Subject: Free-motion foot for home machines

Hello,

We sell sewing accessories to home quilters and need a free-motion presser foot for low-shank machines. The feed dogs are down and the user steers the quilt by hand, so the foot must hold the cloth while each stitch forms and leave it free in between. We expect to sell 100,000 a year and can pay 1.80 euros each, packed.

It goes on the machine's presser bar, against the flat on the bar's left side, with the machine's own 3.5 mm screw. Users mustn't have to take the screw out. Its centre is 12.7 mm above the needle plate with the bar down, and the lifter raises the bar 6 mm. Most bars are 6.35 mm across, but they run from 6 to 7 mm and we'd like to fit them all.

The needle stands 14.8 mm in front of the bar's centre and 0.9 mm right of the flat. It is 0.9 mm thick, swings 7 mm in zigzag, and needs 0.5 mm clear all round. The needle clamp's thumb screw, 8 mm across, reaches from 5 to 16 mm right of the needle and moves with it. Its top rises to 51 mm above the plate, 2 mm more or less between machines, then drops 30 mm. One setting with household tools is acceptable.

The foot should press with 1 to 4 N on anything from the bare plate to a quilt squeezed to 3 mm, then clear the cloth by at least 1 mm. Loading a quilt takes 6 mm of space under it, ideally with the lifter alone. Users want to see the stitch and judge where the widest zigzag will land.

Machines run at up to 1,000 stitches a minute, and we want 10 million stitches. Lint is everywhere, and oil or rust on a quilt means a return. A 25 N thumb push from below must do no harm. Please stay under 15 g and inside our 60 × 35 × 30 mm box.

Regards,
Purchasing

---

## What the machine fixes

The bar, its screw, the needle and the needle clamp are given. Heights below are from the sole's underside when it hangs free, and positions are from the axis of the sliding rod.

Two loads matter. A thumb pushes the toe up with 25 N; I design for 30 N. If the needle clamp is to move the foot, it also knocks it once a stitch. I set 30 N for that too, but estimate about 40 N at top speed with the highest lift. Only a running test can settle it.

## Holding the cloth, then letting go

| Option | Result |
|---|---|
| Fixed foot, hovering | Set for a 3 mm quilt, it hangs 3 mm above the bare plate and holds no thin cloth |
| Sprung foot that never lifts | Presses all the time, so the quilt drags |
| Sprung foot, lifted by the needle clamp | Holds during the stitch and hops clear after it; chosen |

The sole therefore sits on a vertical rod. A spring drives it down, and an arm at the rod's top lies over the thumb screw. With the toe on the plate, the arm's underside is 46 mm up. A screw that rises to 51 mm lifts the toe 5 mm, which is 2 mm clear of a 3 mm quilt. Machines differ by 2 mm either way, so the arm must be bendable with pliers. Formed 1.5 mm lower, it would help with loading on most machines, but a screw that rises to 53 mm would then lift the toe 53 − 44.5 = 8.5 mm, and the sole meets its stop at 8.2 mm. I therefore ship the arm at 46 mm. A leaflet in the box tells the user to bend it down, by 1.5 mm at most, until the toe stands 6.5 mm above the plate with the bar down and the needle at its highest.

## A slider that doesn't jam

The rod stands 12 mm right of the bar's flat, beside the bar, and 10.5 mm behind the needle line. The frame's front is then 6.3 mm behind that line, and the thumb screw, 4 mm in radius, passes with 2.3 mm to spare.

The toe is 15.3 mm from the rod's axis, so every push on it tilts the rod. Two lugs that span 30 mm guide it. With a friction coefficient of 0.2, the loss is 2 × 0.2 × 15.3 / 30, about a fifth of the force. A single 10 mm boss would lose 61%.

The spring goes round the rod between the lugs. Below them, where the stroke needs only 8.7 mm, its 24.4 mm would make the foot 66 mm tall, too long for the box, or cut the lugs' span to 14 mm.

The slider mustn't turn either. A square 4 mm rod with 0.05 mm of play a side would let the toe wander 0.38 mm. Instead, a flat post on the sole runs between two rails 8 mm behind the rod. With 0.075 mm a side, the toe wanders 0.14 mm, and the rod stays round.

## Spring and stroke

The spring has 13 working turns of 0.5 mm wire, 5.7 mm outside. Its rate is 70,000 × 0.5⁴ / (8 × 5.2³ × 13) = 0.3 N/mm. It is 29.5 mm long free and 24.4 mm fitted, so it starts at 1.5 N and reaches 4.1 N at full lift. A spring twice as stiff with the same preload would press with about 4.5 N on a 3 mm quilt, friction included, which is over the limit.

The stroke is 8.7 mm. Downward, a clip on the rod lands on the lower lug; upward, the sole's hub meets that lug from below. The spring is still 15.7 mm long there and far from closed.

## Gripping the presser bar

The clamp is a channel: a slotted cheek on the bar's flat, a web behind the bar and a lip in front. The 3.8 mm slot opens upward, so it slides past the loosened screw. When the screw rests on the slot's bottom, the free toe hangs 0.5 mm below the plate, so it always reaches the cloth.

The channel is 6.45 mm wide. On a 6.35 mm bar the foot can tip 0.1 mm over the clamp's 10 mm height, or 0.6°. A channel for 7 mm bars would let it tip nearly 4° on the usual bar and carry the toe most of a millimetre towards the needle. I fit the common bar well; those above 6.4 mm stay open. Would you want a second bracket for those, with a wider channel, at the price of another mould insert?

## The toe and its needle opening

The opening is 10.4 × 3.8 mm at its narrowest. A centred needle has (3.8 − 0.9) / 2 = 1.45 mm in front and behind, and at the ends of the zigzag 1.25 mm is left. The sole is clear, and two grooves 7.4 mm apart across the front bar show the widest stitch. The hub's underside is 1.3 mm up, so the toe presses the cloth first.

## The arm's wire

At the rod, 30 N on an 8.7 mm lever gives 261 N·mm. Over the 0.331 mm³ section modulus of 1.5 mm wire that is about 790 MPa. Spring-hard stainless doesn't yield at that, but it is close to what it endures in repeated bending. A 2 mm wire would be safer, but takes 2.4 times the effort to set and leaves only 1 mm of rod on each side of its hole. I keep 1.5 mm, but 40 N means about 1,050 MPa. The arm must therefore get a soft sleeve where the thumb screw strikes it, to bring the knock well under 30 N, and the wire must be formed higher by the sleeve's thickness, so that the underside stays 46 mm up. That thickness has to be tested, and so has the sleeve's life, also in zigzag, where the screw rubs it sideways. It adds to the price.

## Materials and processes at 100,000 a year

The price and the 15 g decide the bracket. It holds about 2 cm³, so in die-cast zinc it would weigh some 13 g and bring the foot to about 20 g. Bent steel strip would need separate bushes and a separate guide for the post. One acetal moulding does it all and runs dry on plated steel.

| Piece | Material | Process | What it asks of the shape |
|---|---|---|---|
| Bracket | Acetal | Injection moulded along the rod's axis, one slide for the gap between the lugs | 0.5° draft on the outer walls, none on the bar's seat and the rails; the thick corner beside the pocket cored |
| Sole | Clear polycarbonate | Injection moulded in a polished tool, two slides | Draft, rounded underside |
| Rod | 11SMnPb30, nickel plated | Turned, cross-drilled and reamed, tumbled, plated | One diameter, both holes parallel |
| Arm | Stainless 301 wire | Cut and bent on a wire former, tumbled | 3 mm bend radii, straight tail |
| Spring | Stainless 304 wire | Cold coiled | Closed ends |
| E-clip | Bought, DIN 6799 size 3.2 | – | 3.2 mm groove |
| Spring pin | Bought, ISO 8751, 1.5 × 10 | – | 1.5 mm hole in the rod, 1.6 mm in the hub |

## Putting it together

1. Set the spring between the lugs.
2. Press the arm into the rod's top hole, step downward, with jaws that hold it close to the rod.
3. Feed the rod down through upper lug, spring and lower lug.
4. Hold up the spring's lower end and snap the clip into its groove from the open front.
5. Press the sole on from below while its post enters the pocket.
6. Drive the spring pin in from the front.

## Check against the brief

| Target | Verdict |
|---|---|
| Fit without removing the screw | Met: 3.8 mm slot, open at the top |
| Bars of 6 to 7 mm | **Missed** above 6.4 mm; on a 6 mm bar there is 0.45 mm of play and the user must set the foot square |
| 0.5 mm round the needle | Met on 6.35 mm bars: 1.25 mm as drawn, an estimated 0.85 mm with all play taken up. **Missed** on a 6 mm bar if the foot is set askew: the extra play takes 0.35 × 14 / 10 = 0.49 mm and leaves about 0.4 mm, so the leaflet must have the user centre the opening on the needle by handwheel |
| 1 to 4 N on the cloth | Met: 1.4 N on the plate to 3.2 N on 3 mm, friction included |
| 1 mm clear of the cloth | Met at 51 mm, with 2 mm; a 49 mm machine needs the arm bent down about 1 mm |
| 6 mm for loading | Met with the sole pushed up (8.2 mm, bar down); **missed** on the lifter alone, 5.5 mm; on a 51 mm machine the user sets the arm 1.5 mm lower, and the raised thumb screw then holds the toe 51 − 44.5 = 6.5 mm up; on a 49 mm machine the sole must still be pushed up, unless a trial shows that the arm can go 3 mm lower (49 − 43 = 6 mm) |
| See the stitch and its width | Met: clear sole, two grooves |
| No oil or rust | No oil is needed; wear and plating to be tested |
| Lint | Not shown: the guide pocket is closed at the top and leaves the post 0.5 mm at full lift, so the running test needs lint; if it packs there, the pocket must be opened |
| 10 million stitches at up to 1,000 a minute | **Missed** as drawn: the knock at top speed with the highest lift overloads the arm; the rest to be tested |
| 25 N thumb push | To be tested, with the channel's corner strengthened |
| Under 15 g | Met: about 10 g |
| 60 × 35 × 30 mm box | Met: 50.6 × 27 × 24.5 mm |
| 1.80 euros | Not costed; the one-piece bracket without bushes, the wire arm and the bought clip and pin serve it, but quotes must cover every piece, the sleeve, assembly and packing |

The weak spots are strength and life. At 40 N the arm is past what I expect it to endure for long, so the running test must include top speed with the highest lift. The bracket has little fatigue margin either. With 30 N on the toe and the hub on its stop, I estimate that one inner corner of its channel just reaches acetal's yield. The 0.4 mm reliefs there must grow, or the walls round them thicken. Only the press fit holds the arm. The thinnest wire leaves it 0.02 − 0.012 = 0.008 mm of grip, less the hole's own tolerance, so its hold must be worked out for that case. The 4 mm web may show a slight sink mark on its back.

The model that follows has neither the sleeve, with its higher wire, nor the stronger corner, nor the second bracket. The sleeve holds up release until the foot has passed the running test with it, and the thumb push does until the foot, with its corner strengthened, has stood 25 N unharmed. So does the price until it is costed. The second bracket waits for your answer.

design.py (build123d, millimetres) builds the pieces and their assembly, and ends with product, the parts list, where each made piece names the folder of its shop programs. Its other words: bodies: what moves as one, the first standing still; joins: how the copies of a body hold; joints: a tree, each at 0 in the pose drawn; stops: copies that meet at the end of a range; springs: their two ends; order: each copy with the way it comes from, and how far; show: about six seconds of the product at work; stands: false if it is held, hung or bolted down; mounted: what a wall, door or bench holds; part_of: the larger machine; yearly: how many are made in a year; spec: the ratings, loads, sizes and flows of such a product; turn: leaves its place by turning; tolerances: datums, sizes and fits that matter, by piece.

FILE: design.py
"""Sprung free-motion quilting foot for low-shank sewing machines."""
from math import radians, tan

from build123d import *

# The rod's axis is z, the toe's underside z = 0, and the operator sits toward -y.

DRAFT = 0.5
ROOT_R, EDGE_R, CORNER_R = 0.25, 0.4, 0.8

# Bracket
FRAME_Z, FRAME_H = 17, 30
LUG_R, LUG_T = 4.2, 2.5
BORE_D, LEAD_IN = 4.1, 0.2
SPINE_FRONT, SPINE_BACK = 4.5, 7
BLOCK_BACK, BLOCK_H = 11.5, 15.5
POCKET_W, POCKET_T, POCKET_DEPTH = 5.6, 2.5, 13.2
RAIL_W, POST_PLAY = 0.8, 0.15
GAP_BOTTOM, GAP_TOP, BLOCK_TOP = FRAME_Z + LUG_T, FRAME_Z + FRAME_H - LUG_T, FRAME_Z + BLOCK_H

# Clamp for a low-shank presser bar: 6.35 bar, 3.5 screw, 12.7 above the needle plate
SHANK_H, BAR_D, SCREW_D = 12.7, 6.35, 3.5
CHANNEL_W, SLOT_W = BAR_D + 0.1, SCREW_D + 0.3
OVERTRAVEL = 0.5
BAR_Y, SEAT_X = 4.3, -12
CLAMP_Z, CLAMP_H = 9, 10
CHEEK_T, LIP_T, LIP_L, WALL_T, LIP_R = 3, 2, 2.2, 2.6, 0.5
RELIEF_R = 0.4  # the channel's corners clear the edges of the bar's flat
WEB_STEP, WEB_TOP_X, WEB_R = 1.4, -6.5, 2.5  # the web thickens, climbs and blends into the block
ARCH_X, ARCH_R, ARCH_LEAN = -3.1, 5.8, 20  # the web reaches under the block, round the rising hub and heel
ARCH_NOSE, ARCH_BLEND = 3.5, 1.8
CORING_L, CORING_W, CORING_AT = 3.4, 1.4, (-5.6, 9.4, 21)  # keeps the web from sinking beside the pocket
SLOT_Z = SHANK_H + OVERTRAVEL + (SLOT_W - SCREW_D) / 2

# Sole
NEEDLE_AHEAD, NEEDLE_ASIDE = 14.8, 0.9  # the needle's middle position from the bar's centre and its flat
TOE_X, TOE_Y = SEAT_X + NEEDLE_ASIDE, BAR_Y - NEEDLE_AHEAD
TOE_W, TOE_T, TOE_SPAN, TOE_BOW, GLIDE_R = 9.4, 2.3, 7.4, 0.5, 0.8
EYE_L, EYE_W = 10.4, 3.8
DISH_W = 4.6
TICK_W, TICK_DEPTH = 0.6, 0.2
HUB_R, HUB_Z, HUB_H = 5, 1.3, 7
SOCKET_GRIP = 0.01  # a light press fit, right through the hub
LEDGE_Y, LEDGE_DROP = -3.4, 1.2
NECK_ANGLE, NECK_START, NECK_RUN = 53, -9, 4  # the neck climbs to the hub along this bearing
NECK_LEFT = (-13.6, -6.5), (-2, 1)
NECK_RIGHT = (-3.8, -10), (1, -3.2)
NECK_T, NECK_R = 2.8, 4  # its depth at the hub, and its blends into the toe
RIB_BEARING, RIB_SLOPE, RIB_FLANK = 33, 20, 60
RIB_W, CREST_R, RIB_R = 1.8, 0.6, 1
MARK_D, MARK_AT = 1.2, (-4.4, -5.6, 3.1)  # flat for an ejector pin
HEEL_W, HEEL_L, HEEL_Z, HEEL_H = 6, 9.4, 3.3, 4.2
POST_W, POST_T, POST_Y = 5, 1.8, 8
POST_TOP = 21  # inside the pocket
HUB_TOP = HUB_Z + HUB_H

# Rod and its fittings
ROD_D, ROD_L, ROD_CHAMFER = 4, 49, 0.3
PIP_D, PIP_H = 1.5, 0.3  # where the rod is parted from the bar
CLIP_D, CLIP_T = 7, 0.6  # DIN 6799 size 3.2
GROOVE_D, GROOVE_W = 3.2, 0.65  # groove to DIN 6799
CLIP_MOUTH, CLIP_FLARE = 4.8, 66
PIN_D, PIN_L, PIN_WALL, PIN_Z = 1.5, 10, 0.2, 5.1  # ISO 8751
PIN_SEAT_D = 1.6  # the pin grips in the rod; its ends spring out to this size and don't strain the hub
PIN_MOUTH_D, MOUTH_D = 2, 1.9  # countersinks in the hub and in the rod
ROD_Z, GROOVE_Z = HUB_Z, GAP_BOTTOM

# Arm
ARM_D, ARM_Z = 1.5, 48.7
ARM_GRIP, ARM_BAND = 0.02, 0.012  # press fit in a reamed hole, and how far the wire may be off size either way
ARM_TAIL, ARM_KNEE, ARM_REACH = 3.6, 5, 13
ARM_DROP, ARM_ANGLE, ARM_BEND_R, ARM_CHAMFER = 2, 45, 3, 0.2

# Spring
SPRING_D, SPRING_WIRE, SPRING_COILS = 5.7, 0.5, 13
SPRING_FREE = 29.5
SPRING_Z = GAP_BOTTOM + CLIP_T
SPRING_FITTED = GAP_TOP - SPRING_Z

STROKE = FRAME_Z - HUB_TOP
FAR = 50  # beyond the product
FROM_FRONT = (Align.CENTER, Align.MIN)
UPWARD = (Align.CENTER, Align.CENTER, Align.MIN)


def top_edges(part):
    return part.edges().group_by(Axis.Z)[-1]


def bottom_edges(part):
    return part.edges().group_by(Axis.Z)[0]


def nearest(shapes, *point):
    return shapes.sort_by_distance(point)[0]


def arch():
    """The room under the bracket in which hub and heel rise."""
    with BuildPart() as room:
        with BuildSketch(Plane.XY.offset(FRAME_Z)) as plan:
            Circle(ARCH_R)
            with Locations((ARCH_X, 0)):
                Rectangle(2 * ARCH_R, 2 * BLOCK_BACK + 4, align=(Align.MIN, Align.CENTER))
            fillet([nearest(plan.vertices(), ARCH_X, y) for y in (-ARCH_R, ARCH_R)], ARCH_NOSE)
        extrude(amount=CLAMP_Z - FRAME_Z - 1, taper=-ARCH_LEAN)
        fillet(top_edges(room), ARCH_BLEND)
    return room.part


def make_bracket():
    front, back = BAR_Y - CHANNEL_W / 2, BAR_Y + CHANNEL_W / 2
    outer, tip, top = SEAT_X - CHEEK_T, SEAT_X + LIP_L, CLAMP_Z + CLAMP_H
    neutral = Plane.XY.offset(FRAME_Z)
    with BuildPart() as clamp:
        # Lip, cheek and web wrap three sides of the presser bar, and the web runs on into the block
        with BuildSketch(Plane.XY.offset(CLAMP_Z)):
            Polygon((outer, front - LIP_T), (tip, front - LIP_T), (tip, front), (SEAT_X, front), (SEAT_X, back),
                    (-LUG_R, back), (-LUG_R, 0), (LUG_R, 0), (LUG_R, BLOCK_BACK),
                    (SEAT_X, BLOCK_BACK), (SEAT_X - WEB_STEP, back + WALL_T), (outer, back + WALL_T), align=None)
        extrude(amount=BLOCK_TOP - CLAMP_Z)
        # The three faces that meet the bar have no draft
        walls = clamp.faces().filter_by(Axis.Z, reverse=True).sort_by_distance((SEAT_X + 1, BAR_Y, top))
        draft(walls[3:], neutral, DRAFT)
        corners = clamp.edges().group_by(Axis.Z)[1]
        fillet(nearest(corners, -LUG_R, back, top), WEB_R)
        fillet(corners.filter_by(lambda e: e.center().Y > back + 1), CORNER_R)
        fillet([nearest(corners, x, y, top) for x, y in ((outer, front - LIP_T), (tip, front - LIP_T), (tip, front))], LIP_R)
        # The web climbs to the block's top, and the lip stays level
        with BuildSketch(Plane.XZ) as side:
            Polygon((-FAR, top), (tip, top), (WEB_TOP_X, BLOCK_TOP), (FAR, BLOCK_TOP), (FAR, FAR), (-FAR, FAR), align=None)
            fillet(side.vertices().filter_by_position(Axis.X, outer, 0), WEB_R)
        extrude(amount=FAR, both=True, mode=Mode.SUBTRACT)
        with Locations((tip, BAR_Y, top)):
            Box(FAR, FAR, FAR, align=(Align.MAX, Align.MAX, Align.MIN), mode=Mode.SUBTRACT)
        # Screw slot, open upward
        with BuildSketch(Plane.YZ.offset(SEAT_X + EDGE_R)):
            with Locations((BAR_Y, SLOT_Z + CLAMP_H / 2)):
                SlotCenterToCenter(CLAMP_H, SLOT_W, rotation=90)
        extrude(amount=-2 * CHEEK_T, mode=Mode.SUBTRACT)
        walls = clamp.faces().filter_by(lambda f: abs(f.normal_at().Z) < 0.1)
        fillet(walls.edges().filter_by(lambda e: e.bounding_box().min.Z > top - 0.01), EDGE_R)

    with BuildPart() as pocket:
        # Two parallel rails in a drafted pocket keep the sole's post from turning
        with BuildSketch(Location((0, POST_Y, FRAME_Z - 1))):
            RectangleRounded(POCKET_W, POCKET_T, EDGE_R)
        extrude(amount=POCKET_DEPTH + 1, taper=DRAFT)
        with Locations((0, POST_Y, FRAME_Z)), GridLocations(POST_W + POST_PLAY + RAIL_W, 0, 2, 1):
            Box(RAIL_W, RAIL_W, FAR, mode=Mode.SUBTRACT)

    with BuildPart() as bracket:
        # C-frame
        with BuildSketch(Plane.XY.offset(CLAMP_Z)) as plan:
            Circle(LUG_R)
            Rectangle(2 * LUG_R, SPINE_BACK, align=FROM_FRONT)
            fillet(plan.vertices().group_by(Axis.Y)[-1], CORNER_R)
        extrude(amount=FRAME_Z + FRAME_H - CLAMP_Z)
        draft(bracket.faces().filter_by(Axis.Z, reverse=True), neutral, DRAFT)
        fillet(top_edges(bracket), EDGE_R)
        add(clamp.part)
        fillet(nearest(bracket.edges(), 0, SPINE_BACK, BLOCK_TOP), CORNER_R)
        add(arch(), mode=Mode.SUBTRACT)
        fillet(bracket.edges(Select.NEW).filter_by(lambda e: e.center().Z > CLAMP_Z + 0.01), EDGE_R)
        # Gap between the lugs, and their bores
        with BuildSketch(Plane.YZ):
            with Locations((SPINE_FRONT, GAP_BOTTOM)):
                RectangleRounded(3 * LUG_R, GAP_TOP - GAP_BOTTOM, CORNER_R, align=(Align.MAX, Align.MIN))
        extrude(amount=LUG_R, both=True, mode=Mode.SUBTRACT)
        fillet(bracket.edges(Select.NEW), EDGE_R)
        with Locations((0, 0, FRAME_Z + FRAME_H)):
            CounterSinkHole(BORE_D / 2, BORE_D / 2 + LEAD_IN, FRAME_H, counter_sink_angle=90)
        # Reliefs in the channel's corners, guide pocket and coring
        with BuildSketch(Plane.XY.offset(CLAMP_Z - 1)):
            with Locations((SEAT_X + RELIEF_R, BAR_Y)), GridLocations(0, CHANNEL_W, 1, 2):
                Circle(RELIEF_R)
        extrude(amount=CLAMP_H + 2, taper=-DRAFT, mode=Mode.SUBTRACT)
        add(pocket.part, mode=Mode.SUBTRACT)
        with BuildSketch(Location(CORING_AT)):
            SlotOverall(CORING_L, CORING_W)
        extrude(amount=BLOCK_H, taper=-DRAFT, mode=Mode.SUBTRACT)
    return bracket.part


def ramp(low, high):
    """All that lies under a level at the toe, a level at the hub and the neck's climb between them."""
    with BuildPart() as under:
        with BuildSketch(Plane.XZ.rotated((0, 0, NECK_ANGLE))) as side:
            Polygon((-FAR, -FAR), (FAR, -FAR), (FAR, high), (NECK_START + NECK_RUN, high), (NECK_START, low), (-FAR, low), align=None)
            fillet(side.vertices().filter_by_position(Axis.X, NECK_START, 0), NECK_R)
        extrude(amount=FAR, both=True)
    return under.part


def pin_hole():
    """Countersunk at the front, and open at the heel so that a punch can drive the pin out."""
    with BuildPart() as hole:
        with BuildSketch(Plane.XY.offset(PIN_Z)):
            Polygon((0, -FAR), (PIN_MOUTH_D / 2, -FAR), (PIN_MOUTH_D / 2, -HUB_R), (PIN_SEAT_D / 2, EDGE_R - HUB_R),
                    (PIN_SEAT_D / 2, HEEL_L + 1), (0, HEEL_L + 1), align=None)
        revolve(axis=Axis((0, 0, PIN_Z), (0, 1, 0)))
    return hole.part


def make_sole():
    with BuildLine() as bow:
        ThreePointArc((TOE_X - TOE_SPAN / 2, TOE_Y - TOE_BOW / 2), (TOE_X, TOE_Y + TOE_BOW / 2), (TOE_X + TOE_SPAN / 2, TOE_Y - TOE_BOW / 2))

    with BuildPart() as deck:
        # The rib's crest climbs along the neck's left flank, and its front falls away to the neck
        with BuildSketch(Pos(*NECK_LEFT[0], TOE_T) * Rot(Z=RIB_BEARING) * Rot(Y=-RIB_SLOPE) * Plane.YZ.location) as section:
            Polygon((-RIB_W, 0), (-RIB_W - HUB_H / tan(radians(RIB_FLANK)), -HUB_H), (HUB_H, -HUB_H), (HUB_H, 0), align=None)
            fillet(nearest(section.vertices(), -RIB_W, 0), CREST_R)
        extrude(amount=2 * TOE_W, both=True)
        add(ramp(TOE_T, HUB_Z + NECK_T))
        fillet(nearest(deck.edges(), *NECK_LEFT[0], TOE_T), RIB_R)

    with BuildPart() as heel:
        with BuildSketch(Plane.XY.offset(HEEL_Z)) as plan:
            Rectangle(HEEL_W, HEEL_L, align=FROM_FRONT)
            fillet(plan.vertices().group_by(Axis.Y)[-1], CORNER_R)
        extrude(amount=HEEL_H, taper=DRAFT)
        fillet(bottom_edges(heel), EDGE_R)
        fillet(top_edges(heel), ROOT_R / 2)
        # Guide post: parallel on its narrow sides, with a lead-in
        with BuildSketch(Plane.YZ):
            with Locations((POST_Y, HEEL_Z + HEEL_H)):
                Trapezoid(POST_T, POST_TOP - HEEL_Z - HEEL_H, 90 - DRAFT, align=FROM_FRONT)
        extrude(amount=POST_W / 2, both=True)
        fillet(heel.edges().filter_by(lambda e: e.length > HEEL_L), EDGE_R)
        fillet(nearest(heel.edges(), 0, POST_Y, HEEL_Z + HEEL_H), ROOT_R)
        chamfer(top_edges(heel), ROOT_R)

    with BuildPart() as sole:
        # Toe and neck in one outline
        with BuildSketch(Plane.XY.offset(-1)) as plan:
            SlotArc(bow.edge(), TOE_W)
            Polygon(*NECK_RIGHT, *reversed(NECK_LEFT), align=None)
            fillet([nearest(plan.vertices(), *flank[0]) for flank in (NECK_LEFT, NECK_RIGHT)], NECK_R)
        extrude(amount=HUB_TOP + 1, taper=DRAFT)
        add(deck.part, mode=Mode.INTERSECT)
        fillet(nearest(sole.edges(), TOE_X, TOE_Y - TOE_W / 2, TOE_T), EDGE_R)
        # Hub, blended into neck and rib; then the underside, rounded to glide
        with BuildSketch(Plane.XY.offset(-1)):
            Circle(HUB_R)
        extrude(amount=HUB_TOP + 1, taper=DRAFT)
        fillet(sole.edges(Select.NEW).filter_by(lambda e: e.center().Z > 0), CORNER_R)
        add(ramp(0, HUB_Z), mode=Mode.SUBTRACT)
        fillet(nearest(sole.edges(), TOE_X, TOE_Y - TOE_W / 2, 0), GLIDE_R)
        fillet(top_edges(sole), EDGE_R)
        with Locations((0, LEDGE_Y, HUB_TOP - LEDGE_DROP)):
            Box(2 * HUB_R, HUB_R, HUB_H, align=(Align.CENTER, Align.MAX, Align.MIN), mode=Mode.SUBTRACT)
        add(heel.part)
        fillet(sole.edges(Select.NEW), ROOT_R)
        # Needle opening: straight below like the needle's swing, dished above, rounded for the thread
        with BuildSketch(Plane.XY.offset(GLIDE_R)) as eye:
            with Locations((TOE_X, TOE_Y)):
                SlotOverall(EYE_L, EYE_W)
        extrude(amount=-GLIDE_R, mode=Mode.SUBTRACT)
        with BuildSketch(Plane.XY.offset(TOE_T)) as dish:
            SlotArc(bow.edge(), DISH_W)
        loft([eye.sketch, dish.sketch], mode=Mode.SUBTRACT)
        fillet(sole.faces().sort_by(Axis.Z)[0].inner_wires()[0].edges(), EDGE_R)
        # Guide ticks, just outside the widest stitch
        with Locations((TOE_X, TOE_Y, TOE_T)), GridLocations(TOE_SPAN, 0, 2, 1):
            Box(TICK_W, TOE_W, 2 * TICK_DEPTH, align=(Align.CENTER, Align.MAX, Align.CENTER), mode=Mode.SUBTRACT)
        with Locations(MARK_AT):
            Cylinder(MARK_D / 2, TOE_T, align=UPWARD, mode=Mode.SUBTRACT)
        # Socket and pin hole
        with Locations((0, 0, HUB_TOP)):
            CounterSinkHole((ROD_D - SOCKET_GRIP) / 2, ROD_D / 2 + LEAD_IN, HUB_H, counter_sink_angle=60)
        add(pin_hole(), mode=Mode.SUBTRACT)
    return sole.part


def make_rod():
    with BuildPart() as rod:
        Cylinder(ROD_D / 2, ROD_L, align=UPWARD)
        chamfer(rod.edges().filter_by(GeomType.CIRCLE), ROD_CHAMFER)
        with BuildSketch(Plane.XZ):
            with Locations((GROOVE_D / 2, GROOVE_Z - ROD_Z)):
                Rectangle(ROD_D, GROOVE_W, align=Align.MIN)
        revolve(axis=Axis.Z, mode=Mode.SUBTRACT)
        for z, d in ((PIN_Z, PIN_D), (ARM_Z, ARM_D - ARM_GRIP)):
            with Locations(Plane.XZ.offset(ROD_D / 2)), Locations((0, z - ROD_Z)):
                CounterSinkHole(d / 2, MOUTH_D / 2, ROD_D, counter_sink_angle=90)
        with Locations((0, 0, ROD_L)):
            Cylinder(PIP_D / 2, PIP_H, align=UPWARD)
    return rod.part


def make_arm():
    run = ARM_DROP / tan(radians(ARM_ANGLE))
    with BuildPart() as arm:
        with BuildLine(Plane.YZ):
            FilletPolyline((ARM_TAIL, 0), (-ARM_KNEE, 0), (-ARM_KNEE - run, -ARM_DROP), (-ARM_REACH, -ARM_DROP), radius=ARM_BEND_R)
        with BuildSketch(Plane.XZ.offset(-ARM_TAIL)):
            Circle(ARM_D / 2)
        sweep()
        chamfer(arm.faces().filter_by(GeomType.PLANE).edges(), ARM_CHAMFER)
    return arm.part


def make_spring():
    with BuildPart() as spring:
        with BuildSketch():
            Circle(SPRING_D / 2)
            Circle(SPRING_D / 2 - SPRING_WIRE, mode=Mode.SUBTRACT)
        extrude(amount=SPRING_FITTED)
    return spring.part


def make_e_clip():
    with BuildPart() as clip:
        with BuildSketch():
            Circle(CLIP_D / 2)
            Circle(GROOVE_D / 2, mode=Mode.SUBTRACT)
            Trapezoid(CLIP_MOUTH, CLIP_D / 2, CLIP_FLARE, rotation=90, align=(Align.CENTER, Align.MAX), mode=Mode.SUBTRACT)
        extrude(amount=CLIP_T)
    return clip.part


def make_spring_pin():
    with BuildPart() as pin:
        with BuildSketch():
            Circle(PIN_D / 2)
            Circle(PIN_D / 2 - PIN_WALL, mode=Mode.SUBTRACT)
        extrude(amount=PIN_L / 2, both=True)
        chamfer(pin.edges().filter_by(GeomType.CIRCLE).group_by(SortBy.RADIUS)[-1], PIN_WALL / 2)
    return pin.part


if __name__ == "__main__":
    assembly = Compound(children=[
        Location() * make_bracket(),  # Bracket-1
        Location() * make_sole(),  # Sole-1
        Location((0, 0, ROD_Z)) * make_rod(),  # Rod-1
        Location((0, 0, PIN_Z), (90, 0, 0)) * make_spring_pin(),  # Spring pin-1
        Location((0, 0, GROOVE_Z)) * make_e_clip(),  # E-clip-1
        Location((0, 0, SPRING_Z)) * make_spring(),  # Spring-1
        Location((0, 0, ARM_Z)) * make_arm(),  # Arm-1
    ])

product = {
    "name": "Sprung free-motion quilting foot",
    "yearly": 100000,
    "part_of": "sewing machine",
    "stands": False,
    "mounted": ["Bracket-1"],  # the machine's own screw clamps the cheek to the presser bar
    "pieces": {
        "Bracket": {"folder": "bracket", "material": "acetal (POM)", "finish": "#f0ece0 plastic"},
        "Sole": {"folder": "sole", "material": "PC", "finish": "clear"},
        "Rod": {"folder": "rod", "material": "free-cutting steel 11SMnPb30", "finish": "nickel"},
        "Arm": {"folder": "arm", "material": "stainless spring steel 301", "finish": "stainless steel"},  # hard-drawn wire, which pliers can set to the machine
        "Spring": {"folder": "spring", "material": "stainless steel 304", "finish": "stainless steel"},  # spring-temper wire of this grade
        "E-clip": {"bought": "DIN6799 3.2", "finish": "nickel"},
        "Spring pin": {"bought": "coiled spring pin ISO 8751 1.5 x 10", "material": "stainless spring steel 301", "finish": "stainless steel", "grams": 0.06},
    },
    "bodies": {"frame": ["Bracket-1", "Spring-1"], "slider": ["Rod-1", "Sole-1", "Spring pin-1", "E-clip-1", "Arm-1"]},
    "joins": [
        ["Spring pin-1", "Rod-1", "press"],  # the pin is over 1.6 free and grips by its own spring; it is drawn as fitted
        ["Rod-1", "Sole-1", "press"],
        ["Arm-1", "Rod-1", "press"],
        ["E-clip-1", "Rod-1", "snap"],
    ],
    "joints": [{"name": "hop", "type": "slide", "on": "frame", "moves": "slider", "at": [0, 0, FRAME_Z], "axis": [0, 0, 1], "range": [0, STROKE]}],
    "stops": [{"joint": "hop", "at": 0, "between": ["E-clip-1", "Bracket-1"]}, {"joint": "hop", "at": STROKE, "between": ["Sole-1", "Bracket-1"]}],
    "springs": [{"copy": "Spring-1", "from": ["slider", [0, 0, SPRING_Z]], "to": ["frame", [0, 0, GAP_TOP]]}],
    "order": [
        {"put": ["Bracket-1"]},
        {"put": ["Spring-1"], "from": [0, -1, 0], "travel": 12},
        {"group": "plunger", "steps": [
            {"put": ["Rod-1"]},
            {"put": ["Arm-1"], "from": [0, -1, 0], "travel": 20}]},
        {"put": ["@plunger"], "from": [0, 0, 1], "travel": 50},
        # The clip goes on from the open front and is free to turn; the spring's lower end is held up for it
        {"put": ["E-clip-1"], "turn": {"at": [0, 0, GROOVE_Z], "axis": [0, 0, 1], "angle": 90}, "from": [0, -1, 0], "travel": 12},
        {"put": ["Sole-1"], "from": [0, 0, -1], "travel": 25},
        {"put": ["Spring pin-1"], "from": [0, -1, 0], "travel": 22},
    ],
    "tolerances": {"Arm": {"features": [{"at": [ARM_D / 2, 0, 0], "size": [-ARM_BAND, ARM_BAND]}]}},  # the wire is the press fit's shaft, and is ordered to this band

    "spec": {
        "size": [24.5, 27, 50.6],
        "grams": 10,
        "work": [{"drive": "hop", "by": "finger", "out": "hop", "travel": 8}],  # a finger when it is fitted, the needle clamp when it sews
        # The needle clamp's knock at 1,000 stitches a minute, and a thumb that pushes the toe against its stop
        "loads": [{"on": "Arm-1", "newtons": 30, "way": [0, 0, 1], "at": [0, TOE_Y, ARM_Z - ARM_DROP]},
                  {"on": "Sole-1", "newtons": 30, "way": [0, 0, 1], "at": [TOE_X, TOE_Y - TOE_W / 3, 0]}],
    },
    "show": [{"move": {"hop": lift}, "seconds": seconds} for seconds in (1.2, 0.6, 0.4, 0.4, 0.4) for lift in (STROKE, 0)],
}
